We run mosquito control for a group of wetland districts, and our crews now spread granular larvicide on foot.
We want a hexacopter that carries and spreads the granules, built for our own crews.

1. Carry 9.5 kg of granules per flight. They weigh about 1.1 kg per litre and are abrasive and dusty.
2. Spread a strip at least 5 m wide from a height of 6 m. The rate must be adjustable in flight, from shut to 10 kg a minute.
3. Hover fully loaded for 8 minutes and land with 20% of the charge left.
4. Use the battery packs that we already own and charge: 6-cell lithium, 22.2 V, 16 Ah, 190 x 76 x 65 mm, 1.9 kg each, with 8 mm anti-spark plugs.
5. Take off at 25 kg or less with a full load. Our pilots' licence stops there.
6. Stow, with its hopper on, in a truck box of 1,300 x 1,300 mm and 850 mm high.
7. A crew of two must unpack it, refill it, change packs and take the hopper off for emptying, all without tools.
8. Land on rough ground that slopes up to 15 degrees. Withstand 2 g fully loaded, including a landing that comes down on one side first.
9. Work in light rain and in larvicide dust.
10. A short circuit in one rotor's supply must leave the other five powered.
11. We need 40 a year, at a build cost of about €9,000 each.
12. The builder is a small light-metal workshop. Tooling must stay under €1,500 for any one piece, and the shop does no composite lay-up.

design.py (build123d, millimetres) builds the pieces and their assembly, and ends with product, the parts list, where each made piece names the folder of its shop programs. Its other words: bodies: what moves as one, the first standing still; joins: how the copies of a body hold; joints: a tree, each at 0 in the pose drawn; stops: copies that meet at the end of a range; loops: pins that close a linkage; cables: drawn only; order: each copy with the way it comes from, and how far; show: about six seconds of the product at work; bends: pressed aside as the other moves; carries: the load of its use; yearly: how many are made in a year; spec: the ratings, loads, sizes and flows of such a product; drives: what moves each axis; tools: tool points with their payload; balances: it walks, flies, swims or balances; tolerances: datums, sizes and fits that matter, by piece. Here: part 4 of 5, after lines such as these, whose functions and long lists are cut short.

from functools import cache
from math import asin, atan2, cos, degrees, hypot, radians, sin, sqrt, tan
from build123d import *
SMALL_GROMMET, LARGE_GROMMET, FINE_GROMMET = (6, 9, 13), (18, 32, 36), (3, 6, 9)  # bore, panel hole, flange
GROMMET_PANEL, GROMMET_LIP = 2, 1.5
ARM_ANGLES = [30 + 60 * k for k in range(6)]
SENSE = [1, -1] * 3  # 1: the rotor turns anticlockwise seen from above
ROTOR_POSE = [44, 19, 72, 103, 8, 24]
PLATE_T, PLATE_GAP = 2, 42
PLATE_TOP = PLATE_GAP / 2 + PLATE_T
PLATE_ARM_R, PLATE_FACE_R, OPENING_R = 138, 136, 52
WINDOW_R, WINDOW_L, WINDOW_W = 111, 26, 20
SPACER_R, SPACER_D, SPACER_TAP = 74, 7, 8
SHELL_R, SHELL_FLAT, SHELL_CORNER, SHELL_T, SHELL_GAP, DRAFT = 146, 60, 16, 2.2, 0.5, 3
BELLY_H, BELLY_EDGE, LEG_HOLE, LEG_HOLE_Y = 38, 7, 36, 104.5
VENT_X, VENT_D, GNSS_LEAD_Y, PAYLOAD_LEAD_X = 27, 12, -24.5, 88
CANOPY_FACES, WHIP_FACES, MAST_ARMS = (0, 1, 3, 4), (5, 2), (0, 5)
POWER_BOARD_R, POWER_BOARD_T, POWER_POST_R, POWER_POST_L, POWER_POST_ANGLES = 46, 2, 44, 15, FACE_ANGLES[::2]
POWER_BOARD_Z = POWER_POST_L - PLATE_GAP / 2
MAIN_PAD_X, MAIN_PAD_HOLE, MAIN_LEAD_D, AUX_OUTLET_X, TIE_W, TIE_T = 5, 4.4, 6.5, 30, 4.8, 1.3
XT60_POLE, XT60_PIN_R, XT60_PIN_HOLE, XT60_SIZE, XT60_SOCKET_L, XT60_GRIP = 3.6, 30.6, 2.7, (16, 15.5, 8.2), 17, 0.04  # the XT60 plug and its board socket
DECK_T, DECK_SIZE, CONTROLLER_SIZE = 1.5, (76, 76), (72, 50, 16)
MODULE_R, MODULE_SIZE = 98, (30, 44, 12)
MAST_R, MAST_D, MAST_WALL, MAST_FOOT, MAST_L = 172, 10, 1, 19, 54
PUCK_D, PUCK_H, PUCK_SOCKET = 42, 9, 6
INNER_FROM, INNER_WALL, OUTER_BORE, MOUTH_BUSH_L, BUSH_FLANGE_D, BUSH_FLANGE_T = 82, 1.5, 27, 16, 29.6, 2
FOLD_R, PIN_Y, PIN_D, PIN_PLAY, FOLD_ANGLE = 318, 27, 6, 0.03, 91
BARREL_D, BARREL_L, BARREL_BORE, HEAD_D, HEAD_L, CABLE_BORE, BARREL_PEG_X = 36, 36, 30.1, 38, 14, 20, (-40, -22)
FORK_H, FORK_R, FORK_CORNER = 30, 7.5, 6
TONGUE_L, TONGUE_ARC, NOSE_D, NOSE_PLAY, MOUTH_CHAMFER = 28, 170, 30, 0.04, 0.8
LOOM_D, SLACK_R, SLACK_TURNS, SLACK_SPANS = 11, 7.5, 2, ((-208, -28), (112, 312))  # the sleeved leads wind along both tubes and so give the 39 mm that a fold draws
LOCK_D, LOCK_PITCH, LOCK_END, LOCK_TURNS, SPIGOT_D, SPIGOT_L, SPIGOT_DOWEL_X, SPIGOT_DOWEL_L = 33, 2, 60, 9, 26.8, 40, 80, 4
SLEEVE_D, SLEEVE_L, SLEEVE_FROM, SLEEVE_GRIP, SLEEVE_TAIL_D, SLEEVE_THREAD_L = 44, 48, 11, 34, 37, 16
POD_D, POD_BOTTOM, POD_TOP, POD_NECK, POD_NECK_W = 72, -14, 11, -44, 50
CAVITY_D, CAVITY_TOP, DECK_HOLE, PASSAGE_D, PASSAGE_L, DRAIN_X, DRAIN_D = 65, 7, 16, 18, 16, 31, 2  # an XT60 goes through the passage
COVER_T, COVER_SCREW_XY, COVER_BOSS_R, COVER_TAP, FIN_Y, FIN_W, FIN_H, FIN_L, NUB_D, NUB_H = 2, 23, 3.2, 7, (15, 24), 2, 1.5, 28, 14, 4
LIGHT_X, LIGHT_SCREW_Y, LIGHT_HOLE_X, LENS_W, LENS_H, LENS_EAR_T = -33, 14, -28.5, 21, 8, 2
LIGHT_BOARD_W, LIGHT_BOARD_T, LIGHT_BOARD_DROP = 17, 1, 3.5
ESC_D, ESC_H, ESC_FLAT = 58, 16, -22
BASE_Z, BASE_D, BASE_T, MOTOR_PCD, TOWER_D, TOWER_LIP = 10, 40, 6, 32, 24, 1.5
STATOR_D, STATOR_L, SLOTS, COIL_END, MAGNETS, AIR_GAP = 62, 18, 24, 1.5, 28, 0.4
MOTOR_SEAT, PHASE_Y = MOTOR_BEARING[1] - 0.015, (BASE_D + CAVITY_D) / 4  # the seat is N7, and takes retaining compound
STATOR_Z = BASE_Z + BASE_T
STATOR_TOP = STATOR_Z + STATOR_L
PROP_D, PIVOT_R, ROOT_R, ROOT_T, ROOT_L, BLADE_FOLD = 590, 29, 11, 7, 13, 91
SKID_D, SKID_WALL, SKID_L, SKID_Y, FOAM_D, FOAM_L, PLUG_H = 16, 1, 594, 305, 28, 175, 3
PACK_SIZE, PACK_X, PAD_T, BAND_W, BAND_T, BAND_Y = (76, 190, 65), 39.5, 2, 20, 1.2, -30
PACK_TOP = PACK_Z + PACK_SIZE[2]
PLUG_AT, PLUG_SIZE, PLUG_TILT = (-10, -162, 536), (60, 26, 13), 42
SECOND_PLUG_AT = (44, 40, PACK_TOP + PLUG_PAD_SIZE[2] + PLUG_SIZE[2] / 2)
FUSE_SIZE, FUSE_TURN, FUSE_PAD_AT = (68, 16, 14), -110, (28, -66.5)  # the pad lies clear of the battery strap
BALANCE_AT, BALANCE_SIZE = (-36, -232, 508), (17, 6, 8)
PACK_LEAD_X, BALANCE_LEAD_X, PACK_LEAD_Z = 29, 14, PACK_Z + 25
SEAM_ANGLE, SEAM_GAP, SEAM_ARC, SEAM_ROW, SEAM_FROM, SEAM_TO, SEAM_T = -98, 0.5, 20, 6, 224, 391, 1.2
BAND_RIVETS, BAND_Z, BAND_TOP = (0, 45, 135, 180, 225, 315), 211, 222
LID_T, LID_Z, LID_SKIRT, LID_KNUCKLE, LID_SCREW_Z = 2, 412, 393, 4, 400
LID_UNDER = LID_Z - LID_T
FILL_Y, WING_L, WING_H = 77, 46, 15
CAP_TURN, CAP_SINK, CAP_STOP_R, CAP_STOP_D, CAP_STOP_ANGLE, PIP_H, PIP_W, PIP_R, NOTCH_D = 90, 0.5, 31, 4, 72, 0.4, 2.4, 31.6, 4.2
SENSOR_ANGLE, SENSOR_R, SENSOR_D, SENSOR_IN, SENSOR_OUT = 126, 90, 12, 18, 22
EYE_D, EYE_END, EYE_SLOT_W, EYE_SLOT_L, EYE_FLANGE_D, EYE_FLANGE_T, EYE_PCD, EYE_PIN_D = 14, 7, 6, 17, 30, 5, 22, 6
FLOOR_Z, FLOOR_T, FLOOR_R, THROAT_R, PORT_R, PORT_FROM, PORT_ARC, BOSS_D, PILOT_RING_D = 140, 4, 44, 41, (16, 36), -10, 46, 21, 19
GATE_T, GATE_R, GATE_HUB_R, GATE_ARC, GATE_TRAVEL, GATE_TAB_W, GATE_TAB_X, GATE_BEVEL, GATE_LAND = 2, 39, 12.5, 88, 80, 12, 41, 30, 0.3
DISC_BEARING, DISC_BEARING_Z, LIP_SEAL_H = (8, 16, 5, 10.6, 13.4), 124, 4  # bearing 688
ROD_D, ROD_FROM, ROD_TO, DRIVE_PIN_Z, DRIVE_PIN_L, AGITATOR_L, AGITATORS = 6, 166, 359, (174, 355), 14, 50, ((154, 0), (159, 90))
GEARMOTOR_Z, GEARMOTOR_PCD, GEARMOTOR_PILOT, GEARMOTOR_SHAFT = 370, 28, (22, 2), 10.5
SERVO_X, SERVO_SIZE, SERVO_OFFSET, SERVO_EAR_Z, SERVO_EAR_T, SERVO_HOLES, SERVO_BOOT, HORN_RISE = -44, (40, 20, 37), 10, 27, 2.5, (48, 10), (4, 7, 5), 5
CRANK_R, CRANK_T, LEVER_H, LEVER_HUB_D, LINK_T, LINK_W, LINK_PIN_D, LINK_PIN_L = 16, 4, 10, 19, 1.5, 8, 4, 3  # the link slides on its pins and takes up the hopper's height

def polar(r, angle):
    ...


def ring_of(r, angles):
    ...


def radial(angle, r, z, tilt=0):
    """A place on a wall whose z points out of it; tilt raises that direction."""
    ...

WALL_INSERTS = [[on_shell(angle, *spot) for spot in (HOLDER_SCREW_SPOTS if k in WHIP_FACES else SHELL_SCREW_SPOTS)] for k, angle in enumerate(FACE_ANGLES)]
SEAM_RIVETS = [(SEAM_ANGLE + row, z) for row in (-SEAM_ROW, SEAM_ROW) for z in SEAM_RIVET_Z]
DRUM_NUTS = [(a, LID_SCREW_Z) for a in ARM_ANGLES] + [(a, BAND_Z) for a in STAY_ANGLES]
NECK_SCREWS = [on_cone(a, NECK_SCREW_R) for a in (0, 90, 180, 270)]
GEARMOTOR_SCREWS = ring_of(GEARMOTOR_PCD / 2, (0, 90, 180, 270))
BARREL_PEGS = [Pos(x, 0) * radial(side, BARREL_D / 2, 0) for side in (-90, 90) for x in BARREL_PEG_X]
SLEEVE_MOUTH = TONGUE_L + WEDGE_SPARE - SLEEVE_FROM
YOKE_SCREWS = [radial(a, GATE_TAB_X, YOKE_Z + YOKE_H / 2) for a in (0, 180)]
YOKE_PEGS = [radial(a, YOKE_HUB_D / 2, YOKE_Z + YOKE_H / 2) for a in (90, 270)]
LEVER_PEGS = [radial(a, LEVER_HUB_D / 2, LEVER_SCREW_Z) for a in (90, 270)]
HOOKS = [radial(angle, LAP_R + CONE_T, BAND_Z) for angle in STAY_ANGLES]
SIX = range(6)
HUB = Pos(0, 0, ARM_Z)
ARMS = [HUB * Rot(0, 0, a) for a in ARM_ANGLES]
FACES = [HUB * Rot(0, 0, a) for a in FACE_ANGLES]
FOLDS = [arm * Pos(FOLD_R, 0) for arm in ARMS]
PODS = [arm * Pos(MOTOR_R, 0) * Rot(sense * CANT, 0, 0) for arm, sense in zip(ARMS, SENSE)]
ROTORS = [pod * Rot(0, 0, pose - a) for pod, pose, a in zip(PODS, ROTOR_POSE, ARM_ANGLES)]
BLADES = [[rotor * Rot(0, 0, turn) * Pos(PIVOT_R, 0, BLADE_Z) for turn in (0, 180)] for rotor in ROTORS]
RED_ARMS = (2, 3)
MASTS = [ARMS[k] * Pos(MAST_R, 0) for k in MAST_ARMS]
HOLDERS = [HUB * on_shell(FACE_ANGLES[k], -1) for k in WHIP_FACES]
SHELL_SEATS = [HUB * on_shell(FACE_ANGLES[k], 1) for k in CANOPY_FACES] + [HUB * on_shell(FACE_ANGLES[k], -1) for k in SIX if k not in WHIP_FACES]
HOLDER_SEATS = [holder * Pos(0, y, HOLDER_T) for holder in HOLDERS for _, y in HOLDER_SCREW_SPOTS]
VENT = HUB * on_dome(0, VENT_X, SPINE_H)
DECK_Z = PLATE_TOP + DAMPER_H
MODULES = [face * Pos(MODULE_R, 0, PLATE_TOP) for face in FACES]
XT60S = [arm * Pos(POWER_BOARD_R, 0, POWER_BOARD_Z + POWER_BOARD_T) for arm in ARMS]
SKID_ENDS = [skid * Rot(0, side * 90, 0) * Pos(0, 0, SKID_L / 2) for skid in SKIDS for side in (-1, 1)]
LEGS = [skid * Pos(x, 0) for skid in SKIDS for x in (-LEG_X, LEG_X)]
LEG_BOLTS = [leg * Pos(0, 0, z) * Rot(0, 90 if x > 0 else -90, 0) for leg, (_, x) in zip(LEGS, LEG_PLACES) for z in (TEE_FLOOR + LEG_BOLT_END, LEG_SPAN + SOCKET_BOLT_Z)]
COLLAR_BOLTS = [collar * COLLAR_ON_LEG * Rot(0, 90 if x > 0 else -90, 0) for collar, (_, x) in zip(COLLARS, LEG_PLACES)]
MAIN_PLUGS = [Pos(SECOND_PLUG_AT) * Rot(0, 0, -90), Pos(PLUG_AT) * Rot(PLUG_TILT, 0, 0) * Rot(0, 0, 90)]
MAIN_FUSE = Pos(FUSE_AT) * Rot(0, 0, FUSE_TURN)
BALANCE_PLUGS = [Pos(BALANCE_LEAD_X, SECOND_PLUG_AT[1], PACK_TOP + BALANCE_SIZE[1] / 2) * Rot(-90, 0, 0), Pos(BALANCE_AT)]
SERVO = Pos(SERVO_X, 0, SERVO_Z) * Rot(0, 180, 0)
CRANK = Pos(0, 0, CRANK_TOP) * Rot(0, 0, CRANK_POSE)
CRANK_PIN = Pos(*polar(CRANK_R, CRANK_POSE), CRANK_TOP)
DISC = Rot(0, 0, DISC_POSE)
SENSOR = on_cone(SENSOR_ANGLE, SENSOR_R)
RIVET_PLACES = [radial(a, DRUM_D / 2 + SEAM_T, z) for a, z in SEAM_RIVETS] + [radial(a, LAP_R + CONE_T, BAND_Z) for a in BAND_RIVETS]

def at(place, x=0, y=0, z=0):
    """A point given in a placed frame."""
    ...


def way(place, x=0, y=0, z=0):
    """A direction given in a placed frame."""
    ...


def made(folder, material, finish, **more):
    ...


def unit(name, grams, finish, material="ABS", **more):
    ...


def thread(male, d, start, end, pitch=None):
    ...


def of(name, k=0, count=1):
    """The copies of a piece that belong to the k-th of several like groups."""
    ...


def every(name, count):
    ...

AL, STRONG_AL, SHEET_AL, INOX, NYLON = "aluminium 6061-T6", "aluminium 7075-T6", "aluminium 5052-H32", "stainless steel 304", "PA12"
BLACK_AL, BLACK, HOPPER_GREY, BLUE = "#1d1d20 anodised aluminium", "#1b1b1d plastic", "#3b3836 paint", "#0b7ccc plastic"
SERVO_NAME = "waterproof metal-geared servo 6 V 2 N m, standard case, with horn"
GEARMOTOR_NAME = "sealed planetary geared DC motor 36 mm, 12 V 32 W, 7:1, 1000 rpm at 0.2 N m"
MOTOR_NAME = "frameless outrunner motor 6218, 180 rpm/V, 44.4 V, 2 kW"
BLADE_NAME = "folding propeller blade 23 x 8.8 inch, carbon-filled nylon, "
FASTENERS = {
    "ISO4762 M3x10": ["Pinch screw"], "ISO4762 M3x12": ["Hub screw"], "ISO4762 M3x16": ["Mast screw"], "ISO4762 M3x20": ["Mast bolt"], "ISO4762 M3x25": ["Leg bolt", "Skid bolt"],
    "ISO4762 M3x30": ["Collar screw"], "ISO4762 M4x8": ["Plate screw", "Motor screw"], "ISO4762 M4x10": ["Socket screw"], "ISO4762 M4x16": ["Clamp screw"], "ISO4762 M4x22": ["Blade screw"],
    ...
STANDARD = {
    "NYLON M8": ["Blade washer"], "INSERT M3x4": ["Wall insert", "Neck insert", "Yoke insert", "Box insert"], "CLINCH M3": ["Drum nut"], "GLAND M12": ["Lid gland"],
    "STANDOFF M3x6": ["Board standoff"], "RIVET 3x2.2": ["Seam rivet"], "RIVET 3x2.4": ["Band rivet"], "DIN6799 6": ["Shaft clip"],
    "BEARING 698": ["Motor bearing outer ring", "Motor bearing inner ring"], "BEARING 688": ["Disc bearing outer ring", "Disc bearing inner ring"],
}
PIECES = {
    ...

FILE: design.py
    "Outer knuckle": made("outer_knuckle", AL, BLACK_AL, threads=[thread(True, LOCK_D, (TONGUE_L + 5, 0, 0), (LOCK_END, 0, 0), LOCK_PITCH)]),
    "Lock sleeve": made("lock_sleeve", AL, BLACK_AL, threads=[thread(False, LOCK_D, (0, 0, SLEEVE_MOUTH), (0, 0, SLEEVE_MOUTH + SLEEVE_THREAD_L), LOCK_PITCH)]),
    "Pod": made("pod", AL, BLACK_AL),
    "Pod cap": made("pod_cap", AL, BLACK_AL),
    "Pod cover": made("pod_cover", AL, BLACK_AL),
    "Green lens": made("light_lens", "resin", "#7ed321 plastic"),
    "Red lens": made("light_lens", "resin", "#f0553a plastic"),
    "Light board": made("light_board", "FR4", "white"),
    "Motor base": made("motor_base", AL, BLACK_AL),
    "Race spacer": made("race_spacer", AL, "aluminium"),
    "Bell": made("bell", AL, BLACK_AL),
    "Motor shaft": made("motor_shaft", "stainless steel 420", "stainless steel"),
    "Propeller hub": made("propeller_hub", STRONG_AL, BLACK_AL),
    "Blade post": made("blade_post", "stainless steel 303", "stainless steel"),
    "Propeller strap": made("propeller_strap", AL, BLACK_AL),
    "Leg socket": made("leg_socket", AL, BLACK_AL),
    "Leg": made("leg", AL, BLACK_AL),
    "Tee": made("tee", NYLON, BLACK),
    "Skid": made("skid", AL, BLACK_AL),
    "Skid foam": made("skid_foam", "foam", "#26272a rubber"),
    "Skid plug": made("skid_plug", NYLON, BLACK),
    "Leg collar": made("leg_collar", NYLON, BLACK),
    "Tray": made("tray", STRONG_AL, "aluminium"),
    "Pack fence": made("pack_fence", AL, "aluminium"),
    "Battery pad": made("battery_pad", "rubber EPDM", "black rubber"),
    "Drum": made("drum", SHEET_AL, HOPPER_GREY),
    "Seam strap": made("seam_strap", SHEET_AL, HOPPER_GREY),
    "Cone": made("cone", SHEET_AL, HOPPER_GREY),
    "Lid": made("lid", SHEET_AL, HOPPER_GREY),
    "Lid rib": made("lid_rib", AL, "aluminium"),
    "Fill cap": made("fill_cap", NYLON, BLACK),
    "Cap gasket": made("cap_gasket", "foam", "black rubber"),
    "Bridge": made("bridge", SHEET_AL, "aluminium"),
    "Hanger loop": made("hanger_loop", INOX, "stainless steel"),
    "Hanger eye": made("hanger_eye", AL, "aluminium"),
    "Neck": made("neck", NYLON, "#2b2a2a plastic"),
    "Wiper": made("wiper", "rubber EPDM", "black rubber"),
    "Spindle": made("spindle", "stainless steel 303", "stainless steel"),
    "Drive rod": made("drive_rod", "stainless steel 303", "stainless steel"),
    "Disc": made("disc", NYLON, BLACK),
    "Coupling": made("coupling", AL, "aluminium"),
    "Gate": made("gate", INOX, "stainless steel"),
    "Yoke": made("yoke", NYLON, BLACK),
    "Gate tube": made("gate_tube", AL, "aluminium"),
    "Gate lever": made("gate_lever", AL, "aluminium"),
    "Gate link": made("gate_link", "phosphor bronze", "bronze"),
    "Drive plate": made("drive_plate", AL, "aluminium"),
    "Drive box": made("drive_box", NYLON, BLACK),
    "Box gasket": made("box_gasket", "foam", "black rubber"),
    "Spreader board": made("spreader_board", "FR4", "green"),

    "Outer arm": unit("roll-wrapped carbon fibre tube 30 x 27, cut to 276 and drilled", 58, "#2a2a2e plastic", "carbon fibre"),
    "Anticlockwise blade": unit(BLADE_NAME + "anticlockwise", 36, "#2c2b2c plastic", "PA6-GF30"),
    "Clockwise blade": unit(BLADE_NAME + "clockwise", 36, "#2c2b2c plastic", "PA6-GF30"),
    "Stator": unit(MOTOR_NAME, 215, "copper", "electrical steel M270-35A"),
    "Magnet ring": unit(MOTOR_NAME, 82, "steel", "mild steel S235"),
    "Speed controller": unit("round potted sensorless speed controller 44.4 V 60 A, 80 A peak, with 5 V light output", 62, BLACK, AL),
    "Fold pin": unit("ISO7379 shoulder screw 6 x 30, M5, stainless", 11, "stainless steel", INOX, threads=[thread(True, 5, (0, 0, -FORK_H), (0, 0, -FORK_H - 9.5))]),
    "Fold spring": unit("stack of four disc springs DIN 2093 A 12.5, stainless", 2, "stainless steel", "stainless spring steel 301"),
    "Lock key": unit("DIN 6885 A parallel key 6 x 6 x 16, stainless", 4, "stainless steel", INOX),
    "Lock pellet": unit("nylon thread-locking pellet 4 x 4", 0.1, "white plastic", "PA6"),
    "Hanger pin": unit("ball-lock pin 6 x 15, stainless", 8, "stainless steel", INOX),
    "Stay": unit("braided polyester cord 4, knotted", 3, "#c4a27c fabric", "fabric", flexible=True),
    "Stay hook": unit("screw hook M3 x 6 with collar, stainless", 2, "stainless steel", INOX, threads=[thread(True, 3, (0, 0, 0), (0, 0, -6))]),
    "Agitator": unit("ISO 8752 spring pin 3 x 50, stainless", 2, "stainless steel", "stainless spring steel 301"),
    "Drive pin": unit("ISO 8752 spring pin 3 x 14, stainless", 0.5, "stainless steel", "stainless spring steel 301"),
    "Gate bush": unit("dry-running polyamide plain bush 10 x 12 x 12", 0.6, "white plastic", "PA6"),
    "Link pin": unit("shoulder screw 4 x 3, M3, stainless", 1, "stainless steel", INOX, threads=[thread(True, 3, (0, 0, -LINK_PIN_L), (0, 0, -LINK_PIN_L - CRANK_T))]),
    "Board pillar": unit("nylon hexagon pillar M3 x 15", 0.5, BLACK, "PA6", threads=[thread(False, 3, (0, 0, 0), (0, 0, POWER_POST_L))]),
    "Drive pillar": unit("aluminium hexagon pillar M3 x 40", 2, "aluminium", AL, threads=[thread(False, 3, (0, 0, 0), (0, 0, LID_UNDER - GEARMOTOR_Z))]),
    "Damper": unit("hollow silicone damping ball 14 x 10, 0.7 N/mm", 1, "black rubber", "silicone"),
    "Arm socket": unit("XT60PW board socket 60 A", 5, "#f2b91c plastic", "brass C260"),  # brass pins in a nylon body
    "Arm plug": unit("XT60 cable plug 60 A", 5, "#f2b91c plastic", "PA6"),
    "Main plug": unit("anti-spark plug and socket with 8 mm contacts, 110 A, 300 A peak", 55, "#e9a23b plastic", "PA6"),
    "Fence liner": unit("self-adhesive EPDM strip 10 x 1, cut to 140", 1.6, "black rubber", "rubber EPDM"),
    "Plug pad": unit("self-adhesive hook-and-loop pad 20 x 50", 1, "#15151c fabric", "fabric"),
    "Main fuse": unit("bolt-down fuse 200 A, 58 V DC, in an insulating sleeve", 30, BLACK, "PA6"),
    "Balance plug": unit("balance and thermistor plug, 8 poles", 1, "white plastic", "PA6"),
    "Payload plug": unit("sealed in-line plug and socket, 6 poles, 10 A", 16, BLACK, "PA6"),
    "Cable tie": unit("nylon cable tie 4.8", 0.5, BLACK, "PA6"),
    "Flight controller": unit("flight controller 5 V with gyros, accelerometers and barometer", 87, "#30343a paint", AL),
    "Power module": unit("power module 60 V in, 5 V 3 A out, with voltage sensing", 30, "#30343a paint", AL),
    "Payload converter": unit("step-down converter 60 V in, 12 V 10 A out", 42, "#30343a paint", AL),
    "Bus hub": unit("CAN bus hub board 5 V, cased", 22, BLACK),
    "Receiver": unit("radio control receiver 2.4 GHz 5 V", 18, BLACK),
    "Telemetry radio": unit("telemetry transceiver module 5 V", 24, BLACK),
    "Satellite antenna": unit("GNSS receiver with compass 5 V, mast mount", 32, "#8b8d8c plastic"),
    "Whip antenna": unit("dipole antenna 2.4 GHz with pigtail", 9, BLACK),
    "Breather vent": unit("self-adhesive membrane breather vent 12", 2, BLACK, "PA6"),
    "Shell washer": unit("EPDM sealing washer 3 x 7 x 1", 0.1, "black rubber", "rubber EPDM"),
    "Grommet": unit("EPDM grommet 6 x 9", 0.5, "black rubber", "rubber EPDM"),
    "Main grommet": unit("split EPDM grommet 18 x 32", 4, "black rubber", "rubber EPDM"),
    "Arm grommet": unit("EPDM grommet 30 x 34 for a 3 mm wall", 2.5, "black rubber", "rubber EPDM"),
    "Motor grommet": unit("EPDM grommet 36 x 39", 2, "black rubber", "rubber EPDM"),
    "Canopy grommet": unit("split EPDM grommet 3 x 6", 0.3, "black rubber", "rubber EPDM"),
    "Lid grommet": unit("split EPDM grommet 3 x 6", 0.3, "black rubber", "rubber EPDM"),
    "Pod grommet": unit("split EPDM top-hat grommet 11 x 18", 3.5, "black rubber", "rubber EPDM"),
    "Phase grommet": unit("EPDM grommet 8 x 10 for a 4 mm wall", 0.4, "black rubber", "rubber EPDM"),
    "Light grommet": unit("EPDM grommet 2 x 4", 0.2, "black rubber", "rubber EPDM"),
    "Battery": unit("lithium-polymer battery pack 6S 22.2 V 16 Ah with protection and thermistor", 1900, "#4a4b4e plastic"),
    "Battery strap": unit("hook-and-loop battery strap 20 x 350", 9, "#15151c fabric", "fabric", flexible=True),
    "Gearmotor": unit(GEARMOTOR_NAME, 320, "#2f3438 paint", "mild steel S235", threads=[thread(False, 3, (x, y, 0), (x, y, 6)) for x, y in GEARMOTOR_SCREWS]),
    "Gearmotor shaft": unit(GEARMOTOR_NAME, 5, "steel", "stainless steel 420"),
    "Servo": unit(SERVO_NAME, 60, "#b02a22 plastic"),
    "Servo horn": unit(SERVO_NAME, 4, "aluminium", AL, threads=[thread(False, 3, (CRANK_R, 0, 0), (CRANK_R, 0, -CRANK_T))]),
    "Lip seal": unit("rotary shaft lip seal 10 x 16 x 4", 1, "black rubber", "rubber NBR"),
    "Empty sensor": unit("capacitive level sensor M12, 12 V", 15, BLACK, "PA6", threads=[thread(True, SENSOR_D, (0, 0, -SENSOR_IN), (0, 0, SENSOR_OUT), 1)]),
    **{name: {"bought": size, "material": INOX, "finish": "stainless steel"} for size, names in FASTENERS.items() for name in names},
    **{name: {"bought": size} for size, names in STANDARD.items() for name in names},
}

LENS_COPIES = [f"Red lens-{RED_ARMS.index(k) + 1}" if k in RED_ARMS else f"Green lens-{k + 1 - sum(red < k for red in RED_ARMS)}" for k in SIX]
BLADE_COPIES = [of("Clockwise blade" if k % 2 else "Anticlockwise blade", k // 2, 2) for k in SIX]
ARM_PIECES = {"Outer knuckle": 1, "Outer arm": 1, "Pod": 1, "Pod cap": 1, "Pinch screw": 4, "Pod cover": 1, "Cover screw": 2, "Speed controller": 1, "Light board": 1, "Lens screw": 2,
              "Motor base": 1, "Motor screw": 4, "Stator": 1, "Motor bearing outer ring": 2, "Race spacer": 1, "Lock key": 1, "Pod grommet": 1, "Phase grommet": 1, "Light grommet": 1,
              "Lock pellet": 1, "Spigot dowel": 1, "Cant peg": 1}
ROTOR_PIECES = {"Bell": 1, "Magnet ring": 1, "Motor shaft": 1, "Shaft clip": 1, "Motor bearing inner ring": 2, "Propeller hub": 1, "Hub screw": 4, "Propeller strap": 1, "Blade screw": 2,
                "Blade washer": 4, "Wave washer": 2, "Blade post": 2, "Strap washer": 2}

BODIES = {
    "frame": ["Lower plate-1"],
    "disc": ["Disc-1", "Disc screw-1", "Spindle-1", "Drive rod-1", "Coupling-1", "Coupling screw-1", "Gearmotor shaft-1", *every("Drive pin", 2), *every("Agitator", 2), *every("Disc bearing inner ring", 2)],
    "gate": ["Gate-1", "Yoke-1", "Gate tube-1", "Gate lever-1", "Link pin-1", *every("Yoke insert", 4), *every("Yoke screw", 2), *every("Tube screw", 2), *every("Lever screw", 2)],
    "horn": ["Servo horn-1", "Link pin-2"],
    "link": ["Gate link-1"],
    "cap": ["Fill cap-1", "Cap gasket-1"],
}
JOINTS = [
    {"name": "disc", "type": "hinge", "on": "frame", "moves": "disc", "at": [0, 0, DISC_BEARING_Z + DISC_BEARING[2]], "axis": [0, 0, -1]},
    {"name": "gate servo", "type": "hinge", "on": "frame", "moves": "horn", "at": at(SERVO, z=SERVO_SIZE[2]), "axis": [0, 0, 1], "range": [0, GATE_TRAVEL]},
    {"name": "link", "type": "hinge", "on": "horn", "moves": "link", "at": at(CRANK_PIN, SERVO_X, 0, LINK_PIN_L / 2), "axis": [0, 0, 1]},
    {"name": "gate", "type": "hinge", "on": "frame", "moves": "gate", "at": [0, 0, FLOOR_Z + GATE_T / 2], "axis": [0, 0, 1]},
    {"name": "cap", "type": "turn-slide", "on": "frame", "moves": "cap", "at": [0, FILL_Y, LID_Z], "axis": [0, 0, 1], "range": {"slide": [-CAP_SINK, 0], "turn": [0, CAP_TURN]},
     "after": {"cap.slide": -CAP_SINK}, "holds_by": ["Cap gasket-1", "Lid-1"]},  # at the open stop it lifts out
]
STOPS = [{"joint": "gate servo", "at": end, "between": ["Gate lever-1", "Drive box-1"]} for end in (0, GATE_TRAVEL)]
STOPS += [{"joint": "cap.turn", "at": end, "between": ["Fill cap-1", "Lid-1"]} for end in (0, CAP_TURN)]
DRIVES = [
    {"joint": "disc", "by": ["Gearmotor-1", "Gearmotor shaft-1"], "rated": 0.2, "peak": 0.5, "speed": 6000},
    {"joint": "gate servo", "by": ["Servo-1", "Servo horn-1"], "rated": 0.7, "peak": 2, "speed": 300},
]
JOINS = [
    ["Flight controller-1", "Controller deck-1", "glue"],  # double-sided tape, as for the five modules
    *[[f"{name}-1", "Upper plate-1", "glue"] for name in ("Power module", "Payload converter", "Bus hub", "Receiver", "Telemetry radio")],
    ["Breather vent-1", "Canopy-1", "glue"], ["Plug pad-1", "Battery-1", "glue"], ["Plug pad-1", "Main plug-1", "glue"],
    ["Plug pad-2", "Battery-1", "glue"], ["Plug pad-2", "Main fuse-1", "glue"],
    *[[f"Drum nut-{i + 1}", "Drum-1", "press"] for i in range(len(DRUM_NUTS))],
    *[[copy, host, "press"] for name, count, host in (("Neck insert", 4, "Neck-1"), ("Yoke insert", 4, "Yoke-1"), ("Box insert", 4, "Drive box-1"), ("Board standoff", 4, "Lid-1"),
                                                      ("Disc bearing outer ring", 2, "Neck-1"), ("Disc bearing inner ring", 2, "Spindle-1"), ("Lip seal", 1, "Neck-1"),
                                                      ("Agitator", 2, "Spindle-1"), ("Drive pin", 2, "Drive rod-1")) for copy in every(name, count)],
    ["Drive pin-2", "Coupling-1", "press"],
    ["Hanger loop-1", "Hanger pin-1", "linked"], ["Hanger pin-1", "Hanger eye-1", "snap"],
    ["Cap gasket-1", "Fill cap-1", "glue"], ["Box gasket-1", "Lid-1", "glue"], ["Gate bush-1", "Drive box-1", "glue"], ["Yoke-1", "Gate tube-1", "glue"], ["Gate lever-1", "Gate tube-1", "glue"],
]
for i in (1, 2):
    JOINS += [[f"Mast clamp-{i}", f"Inner arm-{MAST_ARMS[i - 1] + 1}", "clamp"], [f"Satellite antenna-{i}", f"Mast-{i}", "glue"], [f"Whip antenna-{i}", f"Whip holder-{i}", "glue"],
              [f"Wiper-{i}", "Neck-1", "glue"], [f"Battery pad-{i}", "Tray-1", "glue"], [f"Fence liner-{i}", f"Pack fence-{i}", "glue"],
              [f"Battery strap-{i}", f"Battery-{i}", "tie"], [f"Battery strap-{i}", "Tray-1", "tie"]]  # closed by hook and loop
for k in range(4):
    JOINS += [[f"Skid foam-{k + 1}", f"Skid-{k // 2 + 1}", "press"], [f"Skid plug-{k + 1}", f"Skid-{k // 2 + 1}", "glue"],
              [f"Stay-{k + 1}", f"Leg-{k + 1}", "tie"], [f"Stay-{k + 1}", f"Stay hook-{k + 1}", "tie"]]

UNLOCKED, OFF_THREAD = 360 * LOCK_TURNS, 360 * (LOCK_END - TONGUE_L + 1) / LOCK_PITCH


def rotor_toward(k, heading):
    """The least turn of a rotor that lays its blades along a heading."""
    return SENSE[k] * ((heading - ROTOR_POSE[k] + 90) % 180 - 90)


def blades_stowed(k):
    """The propeller hub across its arm, and both blades swung back along it."""
    turn = rotor_toward(k, ARM_ANGLES[k] + 90)
    swing = (ARM_ANGLES[k] - ROTOR_POSE[k] - SENSE[k] * turn) % 360 - 180
    return {f"rotor {k + 1}": turn, f"blade {k + 1}a": swing, f"blade {k + 1}b": -swing}


for k in SIX:
    n, following = k + 1, (k + 1) % 6
    BODIES[f"arm {n}"] = [LENS_COPIES[k], *(copy for name, count in ARM_PIECES.items() for copy in of(name, k, count))]
    BODIES[f"sleeve {n}"] = of("Lock sleeve", k)
    BODIES[f"rotor {n}"] = [copy for name, count in ROTOR_PIECES.items() for copy in of(name, k, count)]
    JOINTS += [
        {"name": f"fold {n}", "type": "hinge", "on": "frame", "moves": f"arm {n}", "at": at(FOLDS[k], 0, PIN_Y), "axis": [0, 0, 1], "range": [0, FOLD_ANGLE],
         "holds_by": [of("Fold washer", k, 2)[0], f"Outer knuckle-{n}"],
         "after": {f"lock {n}": UNLOCKED, **blades_stowed(k), f"rotor {following + 1}": rotor_toward(following, ARM_ANGLES[following])}},
        {"name": f"lock {n}", "type": "screw", "on": f"arm {n}", "moves": f"sleeve {n}", "at": at(FOLDS[k], LOCK_END - SLEEVE_THREAD_L), "axis": way(ARMS[k], 1), "pitch": LOCK_PITCH,
         "range": [0, OFF_THREAD], "comes_out": True},
        {"name": f"rotor {n}", "type": "hinge", "on": f"arm {n}", "moves": f"rotor {n}", "at": at(PODS[k], z=(BASE_Z + STATOR_TOP) / 2), "axis": way(PODS[k], z=SENSE[k])},
    ]
    STOPS += [{"joint": f"fold {n}", "at": end, "between": [f"Outer knuckle-{n}", f"Fixed knuckle-{n}"]} for end in (0, FOLD_ANGLE)]
    STOPS += [{"joint": f"lock {n}", "at": 0, "between": [f"Lock sleeve-{n}", f"Fixed knuckle-{n}"]}]
    DRIVES += [{"joint": f"rotor {n}", "by": [f"Stator-{n}", f"Magnet ring-{n}"], "rated": 1.4, "peak": 2.5, "speed": 33000}]
    for i, side in enumerate("ab"):
        name, copy = f"blade {n}{side}", BLADE_COPIES[k][i]
        BODIES[name] = [copy]
        JOINTS += [{"name": name, "type": "hinge", "on": f"rotor {n}", "moves": name, "at": at(BLADES[k][i]), "axis": way(PODS[k], z=1), "range": [-BLADE_FOLD, BLADE_FOLD],
                    "holds_by": [of("Blade washer", 2 * k + i, 2)[1], copy]}]
        STOPS += [{"joint": name, "at": end, "between": [copy, f"Propeller hub-{n}"]} for end in (-BLADE_FOLD, BLADE_FOLD)]
    JOINS += [
        [f"Fixed knuckle-{n}", f"Inner arm-{n}", "glue"], *[[copy, f"Inner arm-{n}", "clamp"] for copy in of("Arm clamp", k, 2)],
        [f"Seam gasket-{n}", f"Side wall-{n}", "glue"], *[[copy, f"Side wall-{n}", "press"] for copy in of("Wall insert", k, 2)],
        [f"Arm socket-{n}", "Power board-1", "solder"], [f"Arm plug-{n}", f"Arm socket-{n}", "press"],
        [f"Lock pellet-{n}", f"Outer knuckle-{n}", "press"], [f"Spigot dowel-{n}", f"Outer knuckle-{n}", "press"],
        [f"Outer arm-{n}", f"Outer knuckle-{n}", "glue"], [f"Lock key-{n}", f"Outer knuckle-{n}", "glue"], [f"Pod cap-{n}", f"Outer arm-{n}", "clamp"], [f"Pod-{n}", f"Outer arm-{n}", "clamp"],
        [f"Speed controller-{n}", f"Pod cover-{n}", "glue"], [f"Light board-{n}", LENS_COPIES[k], "glue"],
        [f"Stator-{n}", f"Motor base-{n}", "glue"], [f"Magnet ring-{n}", f"Bell-{n}", "glue"], [f"Motor shaft-{n}", f"Bell-{n}", "press"],
        *[[copy, f"Motor base-{n}", "press"] for copy in of("Motor bearing outer ring", k, 2)], *[[copy, f"Motor shaft-{n}", "press"] for copy in of("Motor bearing inner ring", k, 2)],
    ]

# ---- Order of assembly
ABOVE, BELOW, WORLD = [0, 0, 1], [0, 0, -1], Pos()
FORWARD, BACK, LEFT, RIGHT, RISING, FALLING = (1, 0, 0), (-1, 0, 0), (0, 1, 0), (0, -1, 0), (0, 0, 1), (0, 0, -1)


def put(copies, direction=None, travel=30, **more):
    step = {"put": [copies] if isinstance(copies, str) else list(copies), **more}
    return {**step, "from": direction, "travel": travel} if direction else step


def put_each(copies, places, travel=15, side=1):
    """Screws, nuts and inserts, each along its own axis."""
    return [put(copy, way(place, z=side), travel) for copy, place in zip(copies, places)]


def group(name, *steps):
    return {"group": name, "steps": list(steps)}


def bearing(name, i):
    return [f"{name} bearing outer ring-{i}", f"{name} bearing inner ring-{i}"]


def arm_steps(k):
    """What is built on the bench for one arm: its motor, its two halves with the loom drawn through, the fold, and the side wall beside it."""
    n, out, back, left, right = k + 1, way(ARMS[k], 1), way(ARMS[k], -1), way(ARMS[k], y=1), way(ARMS[k], y=-1)
    up, down, mast = way(PODS[k], z=1), way(PODS[k], z=-1), [MAST_ARMS.index(k) + 1] if k in MAST_ARMS else []
    return [
        group(f"bell {n}", put(f"Bell-{n}"), put(f"Magnet ring-{n}", down), put(f"Motor shaft-{n}", up, 45)),
        # The shaft goes into the upper bearing while a sleeve through the empty seat backs its inner ring. The lower bearing follows under a ram on both its rings,
        # with the base screwed to the nest by its foot and the shaft's head on the anvil, so that no force passes through the balls.
        group(f"motor {n}", put(f"Motor base-{n}"), put(bearing("Motor", 2 * k + 1), down), put(f"Stator-{n}", up), put(f"@bell {n}", up, 40),
              put(f"Race spacer-{n}", down), put(bearing("Motor", 2 * k + 2), down), put(f"Shaft clip-{n}", way(ROTORS[k], -1), 15)),
        group(f"cover {n}", put(f"Pod cover-{n}"), put([f"Speed controller-{n}", f"Light grommet-{n}"], up)),
        group(f"light {n}", put(LENS_COPIES[k]), put(f"Light board-{n}", up)),
        group(f"outer tube {n}", put(f"Outer knuckle-{n}"), put([f"Lock key-{n}", f"Lock pellet-{n}"], right, 10), put(f"Lock sleeve-{n}", out, 100), put(f"Outer arm-{n}", out, 50),
              put(f"Spigot dowel-{n}", right, 10)),
        group(f"outer arm {n}", put(f"Pod-{n}"), put(f"Phase grommet-{n}", up, 10), put(f"@motor {n}", up), put(of("Motor screw", k, 4), down, 40), put(f"@cover {n}", down),
              put(of("Cover screw", k, 2), down), put(f"@light {n}", down), put(of("Lens screw", k, 2), down), put(f"Pod grommet-{n}", back, 15), put(f"@outer tube {n}", back, 50),
              put(f"Cant peg-{n}", down, 10), put(f"Pod cap-{n}", up), put(of("Pinch screw", k, 4), up)),
        group(f"arm {n}", put(f"Inner arm-{n}"), put(f"Fixed knuckle-{n}", out, 45), *put_each(of("Knuckle peg", k, 4), [FOLDS[k] * place for place in BARREL_PEGS], 10),
              *[step for i in mast for step in (put(f"Mast clamp-{i}", back, 110), put(f"Mast screw-{i}", right), put(f"Mast nut-{i}", left, 10))],
              put(f"Arm grommet-{n}", back, 80), *[put(copy, back, 60) for copy in of("Arm clamp", k, 2)[::-1]], put(f"Mouth bush-{n}", back, 20), put(of("Clamp screw", k, 2), ABOVE, 40),
              put(f"@outer arm {n}", out, 45), put(of("Fold washer", k, 2), left, 20), put(f"Thrust bush-{n}", ABOVE, 10), put(f"Fold spring-{n}", ABOVE, 10),
              put(f"Fold pin-{n}", ABOVE, 45), put(f"Fold nut-{n}", BELOW, 12)),
        group(f"wall {n}", put(f"Side wall-{n}"), *put_each(of("Wall insert", k, 2), WALL_INSERTS[k]), put(f"Seam gasket-{n}", way(FACES[k], 1), 10)),
    ]


def leg_steps(k):
    n, down, bolt = k + 1, way(LEGS[k], z=-1), [COLLAR_BOLTS[k]]
    return [
        group(f"leg {n}", put(f"Leg-{n}"), put(f"Leg collar-{n}", down, 560), *put_each([f"Collar washer-{n}"], bolt), *put_each([f"Collar screw-{n}"], bolt, 35),
              *put_each([f"Collar washer-{n + 4}", f"Collar nut-{n}"], 2 * bolt, 12, -1), put(f"Tee-{n}", down, 35), *put_each([f"Leg bolt-{2 * k + 1}"], [LEG_BOLTS[2 * k]], 35),
              *put_each([f"Leg nut-{2 * k + 1}"], [LEG_BOLTS[2 * k]], 12, -1)),
        put(f"@leg {n}", down, 35), *put_each([f"Leg bolt-{2 * k + 2}"], [LEG_BOLTS[2 * k + 1]], 35), *put_each([f"Leg nut-{2 * k + 2}"], [LEG_BOLTS[2 * k + 1]], 12, -1),
    ]


def propeller_steps(k):
    up, washers = way(PODS[k], z=1), of("Blade washer", k, 4)
    layers = [of("Propeller hub", k), of("Hub screw", k, 4), of("Blade post", k, 2), of("Wave washer", k, 2), washers[0::2], BLADE_COPIES[k], washers[1::2], of("Propeller strap", k),
              of("Strap washer", k, 2), of("Blade screw", k, 2)]
    return [put(copies, up) for copies in layers]

HUB_STEPS = [
    group("power board", put("Power board-1"), put(every("Arm socket", 6), ABOVE)),
    group("upper plate", put("Upper plate-1"), put(every("Damper", 4), ABOVE)),
    group("belly", put("Belly-1"), put(["Main grommet-2", *of("Grommet", 1, 3)], BELOW, 10)),
    put("Lower plate-1"), put(["Main grommet-1", *every("Grommet", 3)], ABOVE, 10), put(every("Leg socket", 4), BELOW), put(every("Socket screw", 12), ABOVE),
    put(every("Hub spacer", 6) + every("Board pillar", 3), ABOVE), put(of("Spacer screw", 1, 6) + of("Pillar screw", 1, 3), BELOW),
    put("@power board", ABOVE, 50), put(every("Pillar screw", 3), ABOVE), put("Cable tie-1", in_place="tied"),
    put([f"@arm {k + 1}" for k in SIX], ABOVE, 50), put(of("Plate screw", 1, 24), BELOW, 15), *[put(f"Arm plug-{k + 1}", way(ARMS[k], 1), 10) for k in SIX],
    put([f"@wall {k + 1}" for k in SIX], ABOVE, 50), put("@upper plate", ABOVE), put(every("Plate screw", 24) + every("Spacer screw", 6) + every("Arm peg", 6), ABOVE),
    put("Controller deck-1", ABOVE), put(["Flight controller-1", "Power module-1", "Payload converter-1", "Bus hub-1", "Receiver-1", "Telemetry radio-1"], ABOVE),
    put("@belly", BELOW, 80), *put_each(of("Shell washer", 1, 4), SHELL_SEATS[4:]), *put_each(of("Shell screw", 1, 4), SHELL_SEATS[4:]),
    *put_each(every("Whip holder", 2), HOLDERS), *put_each(every("Holder screw", 4), HOLDER_SEATS), put(every("Whip antenna", 2), BELOW, 90),
]
GEAR_STEPS = [
    *[step for k in range(4) for step in leg_steps(k)], put(every("Skid", 2), [1, 0, 0], 400),
    *put_each(every("Skid bolt", 4), [leg * Rot(-90, 0, 0) for leg in LEGS], 35), *put_each(every("Skid nut", 4), [leg * Rot(90, 0, 0) for leg in LEGS]),
    *put_each(every("Skid foam", 4), SKID_ENDS, FOAM_L + 5), *put_each(every("Skid plug", 4), SKID_ENDS, 20),
    group("tray", put("Tray-1"), put("Hanger eye-1", BELOW, 10), put(every("Eye screw", 4), ABOVE, 12), put(every("Battery pad", 2) + ["Grommet-7"], ABOVE, 10)),
    put("@tray", path=[[0, 0, 1], [220, 0, 0]]), put(every("Pack fence", 2), ABOVE, 10), put(every("Lug washer", 4), BELOW, 10), put(every("Lug screw", 4), BELOW), put(every("Lug nut", 4), ABOVE, 12),
    put(every("Fence liner", 2), ABOVE, 12),
]
# The spreader is built in the open under its lid, tried, and lowered into the hopper as one
HOPPER_STEPS = [
    group("spindle", put("Spindle-1"), *put_each(every("Agitator", 2), [DISC * radial(a, 0, z) for z, a in AGITATORS], AGITATOR_L)),
    group("neck", put("Neck-1"), *put_each(every("Neck insert", 4), NECK_SCREWS), put(every("Wiper", 2), ABOVE, 10), put(bearing("Disc", 1), ABOVE, 40), put(bearing("Disc", 2), ABOVE, 40),
          put("Lip seal-1", ABOVE), put("Gate-1", ABOVE), put("@spindle", ABOVE, 100)),
    group("rod", put("Drive rod-1"), put("Coupling-1", ABOVE, 15), put("Drive pin-2", way(DISC, 1), 20)),
    group("lever", put("Gate tube-1"), put("Gate lever-1", ABOVE), *put_each(every("Lever screw", 2), [CRANK * place for place in LEVER_PEGS])),
    group("yoke", put("Yoke-1"), *put_each(every("Yoke insert", 4), YOKE_SCREWS + YOKE_PEGS)),
    group("box", put("Drive box-1"), put(every("Box insert", 4), ABOVE, 10), put("Gate bush-1", BELOW, 15)),
    group("drive", put("Drive plate-1"), put(["Gearmotor-1", "Gearmotor shaft-1"], ABOVE), put(every("Gearmotor screw", 4), BELOW, 15), put(["Servo-1", "Servo horn-1"], [0, 1, 0], 40),
          put(every("Servo screw", 4), BELOW, 15), put(every("Drive pillar", 4), ABOVE, 10), put(every("Drive screw", 4), BELOW, 15)),
    group("link", put("@lever"), put("Gate link-1", ABOVE, 10), put("Link pin-1", ABOVE, 10)),
    group("hanger", put("Hanger loop-1"), put(every("Loop nut", 2), BELOW, 20), put("Bridge-1", BELOW, 20), put(every("Loop locknut", 2), BELOW, 60)),
    group("spreader", put("Lid-1"), put(every("Board standoff", 4) + every("Lid grommet", 2) + ["Motor grommet-1", "Lid gland-1"], ABOVE, 12), put("Gland nut-1", BELOW, 12), put("Box gasket-1", BELOW, 12),
          put("Spreader board-1", BELOW), put(every("Board screw", 4), BELOW), put("@drive", BELOW, 60), put(of("Drive screw", 1, 4), ABOVE, 15),
          put("@hanger", ABOVE, 50), put(every("Bridge screw", 4), ABOVE), put(every("Lid rib", 2), BELOW, 15), put(every("Bridge nut", 4), BELOW),
          put("@rod", BELOW, 15), put("Coupling screw-1", way(DISC, y=1), 10), put("@link", BELOW, 200), put("Link pin-2", BELOW, 12), put("@box", BELOW, 260), put(every("Box screw", 4), ABOVE),
          put("@yoke", BELOW, 40), *put_each(every("Tube screw", 2), YOKE_PEGS), put("Drive pin-1", way(DISC, 1), 20), put("@neck", BELOW, 40), *put_each(every("Yoke screw", 2), YOKE_SCREWS)),
    group("sensor", put("Empty sensor-1"), put("Sensor nut-2", way(SENSOR, z=-1), 25)),
    group("hopper", put("Drum-1"), *put_each(every("Drum nut", len(DRUM_NUTS)), [radial(a, 0, z) for a, z in DRUM_NUTS], 10, -1), put("Seam strap-1", [*polar(1, SEAM_ANGLE), 0], 10),
          *put_each(every("Seam rivet", len(SEAM_RIVETS)), RIVET_PLACES), put("Cone-1", BELOW), *put_each(every("Band rivet", len(BAND_RIVETS)), RIVET_PLACES[len(SEAM_RIVETS):]),
          *put_each(every("Stay hook", 4), HOOKS), put("@sensor", way(SENSOR, z=-1), 25), put("Sensor nut-1", way(SENSOR, z=1), 25), put("@spreader", ABOVE, 350),
          *put_each(every("Neck screw", 4), NECK_SCREWS), *put_each(every("Lid screw", 6), [radial(a, 0, 0) for a in ARM_ANGLES]), put("Disc-1", BELOW, 55), put("Disc screw-1", BELOW, 60)),
    group("fill cap", put("Fill cap-1"), put("Cap gasket-1", BELOW, 15)),
    put("@hopper", path=[[0, 0, -EYE_SLOT_L], [300, 0, 0]]), put("Hanger pin-1", [1, 0, 0], 25), put(every("Stay", 4), in_place="tied"),
    put("Payload plug-1", [1, 0, 0]), put("@fill cap", ABOVE, 15, turn={"at": [0, FILL_Y, LID_Z], "axis": ABOVE, "angle": CAP_TURN}),
]
LAST_STEPS = [
    put(every("Mast", 2), ABOVE), *put_each(every("Mast bolt", 2), [mast * radial(-90, 0, 0) for mast in MASTS], 25),
    *put_each(of("Mast nut", 1, 2), [mast * radial(90, 0, 0) for mast in MASTS]), put(every("Satellite antenna", 2), ABOVE), put(every("Canopy grommet", 2), ABOVE, 15),
    group("canopy", put("Canopy-1"), *put_each(["Breather vent-1"], [VENT])),
    put("@canopy", ABOVE, 100), *put_each(every("Shell washer", 4), SHELL_SEATS), *put_each(every("Shell screw", 4), SHELL_SEATS),
    *[step for k in SIX for step in propeller_steps(k)],
    put("Battery-1", [-1, 0, 0], 200), put("Battery-2", [-1, 0, 0], 120), put(every("Battery strap", 2), in_place="threaded"),
    put(every("Plug pad", 2), [-1, 0, 0], 200), put(["Main plug-1", "Balance plug-1", "Main fuse-1"], [-1, 0, 0], 200), put(["Main plug-2", "Balance plug-2"], [0, -1, 0], 100),
]

# ---- Cables. Rails and what hangs on them:
#   44.4 V from two 6S packs, 78 A hovering loaded and 250 A for seconds. Each pack has its own main plug (either is the isolator) and balance plug; the craft's 8 AWG harness puts them in series through a 200 A fuse.
#   Rotor motors 1-6: a 60 A fuse for each on the power board, so that a short costs one rotor only. From its XT60 a 12 AWG pair (13 A hovering, 42 A peak) and the flight controller's
#     signal lead run in one braided sleeve to the speed controller in the pod; three 14 AWG phase wires (47 A peak).
#   5 V 0.1 A from each speed controller: its light board, which takes 50 mA.
#   5 V 3 A from the power module (fused 2 A on the power board): flight controller, bus hub, both satellite antennas, receiver and telemetry radio, and nothing of the payload.
#   12 V 10 A from the payload converter (fused 5 A on the power board), and three signals and their ground from the flight controller: through the payload plug to the spreader board, 8.2 A at most.
#     The lead's sheath ends under the lid's gland; its 18 AWG pair goes on to the board's supply socket, and its four signal cores to the signal socket.
#     Behind a slow 4 A fuse its MOSFET drives the gearmotor (2.7 A) through an XT30, which the supply's VH plug doesn't fit.
#     A shunt and its amplifier limit it to 6.5 A; after a second at that the board stops it, and gives the alarm that shuts the gate.
#     Behind a 3 A fuse of their own: the empty sensor, 3.3 V for the board's controller, and 6 V 3 A for the gate servo.
#   Stop: a switch on the pilot's radio cuts all motors through receiver and flight controller. There are no brakes, encoders or fans.
RED_WIRE, BLACK_WIRE = "#c2261f rubber", "black rubber"


def via(place, point, direction, body="frame"):
    return [body, at(place, *point), way(place, *direction)]


def cable(d, finish, *stops):
    return {"d": d, "finish": finish, "through": list(stops)}


def slack_turns(place, span, body):
    """Turns along a tube's wall, a point at each quarter."""
    lead = (span[1] - span[0]) / radians(360 * SLACK_TURNS)
    return [via(place, (span[0] + lead * radians(turn), *polar(SLACK_R, turn)), (lead, *polar(SLACK_R, turn + 90)), body) for turn in range(0, 360 * SLACK_TURNS + 1, 90)]


def through_arm(k, y, z):
    """From the inner arm's mouth, through the fold, to the pod's grommet, so far beside the loom's middle."""
    body, aside = f"arm {k + 1}", Pos(0, y, z)
    fold, sag = FOLDS[k] * aside, (CABLE_BORE - LOOM_D) / 2 - 0.5
    return [via(ARMS[k] * aside, (INNER_FROM - BUSH_FLANGE_T, 0, 0), FORWARD), *slack_turns(fold, SLACK_SPANS[0], "frame"), via(fold, (-HEAD_L / 2, sag, 0), FORWARD),
            via(fold, (HEAD_L, sag, 0), FORWARD, body), via(fold, (LOCK_END + SPIGOT_L / 2, sag, 0), FORWARD, body), *slack_turns(fold, SLACK_SPANS[1], body),
            *[via(PODS[k] * aside, (POD_NECK + x, 0, 0), FORWARD, body) for x in (-BUSH_FLANGE_T, PASSAGE_L - 4)]]


def arm_cables(k):
    body, plug_end, pole_z, esc_top = f"arm {k + 1}", XT60_SIZE[0], XT60_SIZE[2] / 2, POD_BOTTOM + ESC_H
    heading = radians(ARM_ANGLES[k])
    edge = min(CONTROLLER_SIZE[0] / 2 / max(abs(cos(heading)), 0.01), CONTROLLER_SIZE[1] / 2 / abs(sin(heading)))
    return [
        cable(LOOM_D, "#202022 fabric", *through_arm(k, 0, 0)),
        *[cable(4.5, finish, via(XT60S[k], (plug_end, side * XT60_POLE, pole_z), FORWARD), *through_arm(k, side * 2.3, -1), via(PODS[k], (ESC_FLAT, side * 3, -2.5), FORWARD, body))
          for side, finish in ((1, RED_WIRE), (-1, BLACK_WIRE))],
        cable(2.5, "white rubber", via(ARMS[k], (edge, 0, DECK_Z + 11), FORWARD), via(ARMS[k], (52, 2, DECK_Z - 2), FALLING), via(ARMS[k], (52, 3, PLATE_GAP / 2 - 2), FALLING),
              via(ARMS[k], (64, 1, 8), FORWARD), *through_arm(k, 0, 3), via(PODS[k], (ESC_FLAT, 0, esc_top - 1.5), FORWARD, body)),
        *[cable(3.5, BLACK_WIRE, *[via(PODS[k], (x, PHASE_Y + y, z), RISING, body) for z in (esc_top, STATOR_Z - COIL_END)]) for x, y in ring_of(2.1, (30, 150, 270))],
        cable(1.6, RED_WIRE, via(PODS[k], (ESC_FLAT, -4, -8), BACK, body), via(PODS[k], (LIGHT_HOLE_X, 0, POD_BOTTOM + GROMMET_LIP), FALLING, body),
              via(PODS[k], (LIGHT_HOLE_X, 0, POD_BOTTOM - COVER_T - LIGHT_BOARD_DROP + LIGHT_BOARD_T), FALLING, body)),
    ]


def pole(i, end, side):
    """Where a lead enters a main plug: end 1 is the craft's half, -1 the pack's; side 1 is plus."""
    return via(MAIN_PLUGS[i], (end * PLUG_SIZE[0] / 2, -side * MAIN_PAD_X, 0), (-end, 0, 0))


def craft_leads():
    """Plus from the first pack's plug, minus from the second's, and the link between the two with the main fuse in it."""
    over, edge = SECOND_PLUG_AT[2], -PACK_SIZE[1] / 2
    plus, minus = ([via(HUB, (x, 0, z), FALLING) for z in (POWER_BOARD_Z, -BELLY_H)] for x in (MAIN_PAD_X, -MAIN_PAD_X))
    return [
        cable(MAIN_LEAD_D, RED_WIRE, *plus, via(WORLD, (24, -14, over), FORWARD), pole(0, 1, 1)),
        cable(MAIN_LEAD_D, BLACK_WIRE, *minus, *[via(WORLD, (-MAIN_PAD_X, y, over), RIGHT) for y in (-23, edge)], pole(1, 1, -1)),
        cable(MAIN_LEAD_D, RED_WIRE, via(MAIN_PLUGS[0], (PLUG_SIZE[0] / 2, MAIN_PAD_X, 0), FORWARD), via(MAIN_FUSE, (-FUSE_SIZE[0] / 2, 0, 0), FORWARD)),
        cable(MAIN_LEAD_D, RED_WIRE, via(MAIN_FUSE, (FUSE_SIZE[0] / 2, 0, 0), FORWARD), pole(1, 1, 1)),
    ]


def pack_leads():
    """From each pack's end to its own two plugs: the first pack's are tucked in above it, the second's hang beside the tray."""
    end, turn_z = PACK_SIZE[1] / 2, (PACK_TOP + PACK_LEAD_Z) / 2
    balance_ends = [via(place, (0, 0, BALANCE_SIZE[2]), FALLING) for place in BALANCE_PLUGS]
    leads = [
        cable(3, "white rubber", via(WORLD, (BALANCE_LEAD_X, end, PACK_LEAD_Z), LEFT), via(WORLD, (BALANCE_LEAD_X, end + 18, turn_z), RISING),
              via(WORLD, (BALANCE_LEAD_X, end - 5, PACK_TOP + 5), RIGHT), balance_ends[0]),
        cable(3, BLACK_WIRE, via(WORLD, (-BALANCE_LEAD_X, -end, PACK_LEAD_Z), RIGHT), via(WORLD, (-38, -190, 544), (0, -1, -0.3)), balance_ends[1]),
    ]
    for side, finish in ((1, RED_WIRE), (-1, BLACK_WIRE)):
        x = PACK_LEAD_X - side * MAIN_PAD_X
        leads += [cable(MAIN_LEAD_D, finish, via(WORLD, (x, end, PACK_LEAD_Z), LEFT), via(WORLD, (x, end + 24, turn_z), RISING), via(WORLD, (x + 4, end, SECOND_PLUG_AT[2]), RIGHT), pole(0, -1, side)),
                  cable(MAIN_LEAD_D, finish, via(WORLD, (-x, -end, PACK_LEAD_Z), RIGHT), via(WORLD, (-x, -186, 542), (0, -1, -0.3)), via(WORLD, (10 - x, -220, 520), FALLING), pole(1, -1, side))]
    return leads


def module_cable(k, y, end, direction):
    """From a module on the upper plate to the flight controller."""
    return cable(3, BLACK_WIRE, via(MODULES[k], (-MODULE_SIZE[0] / 2, y, MODULE_SIZE[2] / 2), BACK), via(HUB, (*end, DECK_Z + DECK_T + CONTROLLER_SIZE[2] / 2), direction))


def satellite_cable(i, *rest):
    """Down beside the mast, in through the seam of the shells, and up through the plate's window."""
    arm = ARMS[MAST_ARMS[i]]
    return cable(FINE_GROMMET[0], BLACK_WIRE, via(MASTS[i], (0, -PUCK_D / 2, MAST_FOOT + MAST_L + 1.5), RIGHT), via(MASTS[i], (0, -31, MAST_L + 4), FALLING),
                 via(MASTS[i], (-6, -27, 16), FALLING), *[via(arm, (SHELL_R + x, GNSS_LEAD_Y, 0), BACK) for x in (4, -8)], via(arm, (WINDOW_R + 10, -22, 5), (-1, 0.3, 0.8)),
                 via(arm, (WINDOW_R, -8, PLATE_GAP / 2), (-0.3, 0.8, 1)), *rest)


def down_through_hub(face, side, y):
    """Down through the upper plate's opening, round the spacer on one side, and out through both grommets at this y."""
    return [via(face, (OPENING_R - 5, 3 * side, PLATE_GAP / 2 - 3), FALLING), via(face, (SPACER_R - 6, 9 * side, 2), FORWARD), via(face, (PAYLOAD_LEAD_X, y, 3 - PLATE_GAP / 2), FALLING),
            via(face, (PAYLOAD_LEAD_X, y, -BELLY_H - 2), FALLING)]


def from_module(k):
    return [via(MODULES[k], (-MODULE_SIZE[0] / 2, 0, MODULE_SIZE[2] / 2), BACK), via(FACES[k], (OPENING_R + 7, -1, PLATE_TOP + 6), BACK)]
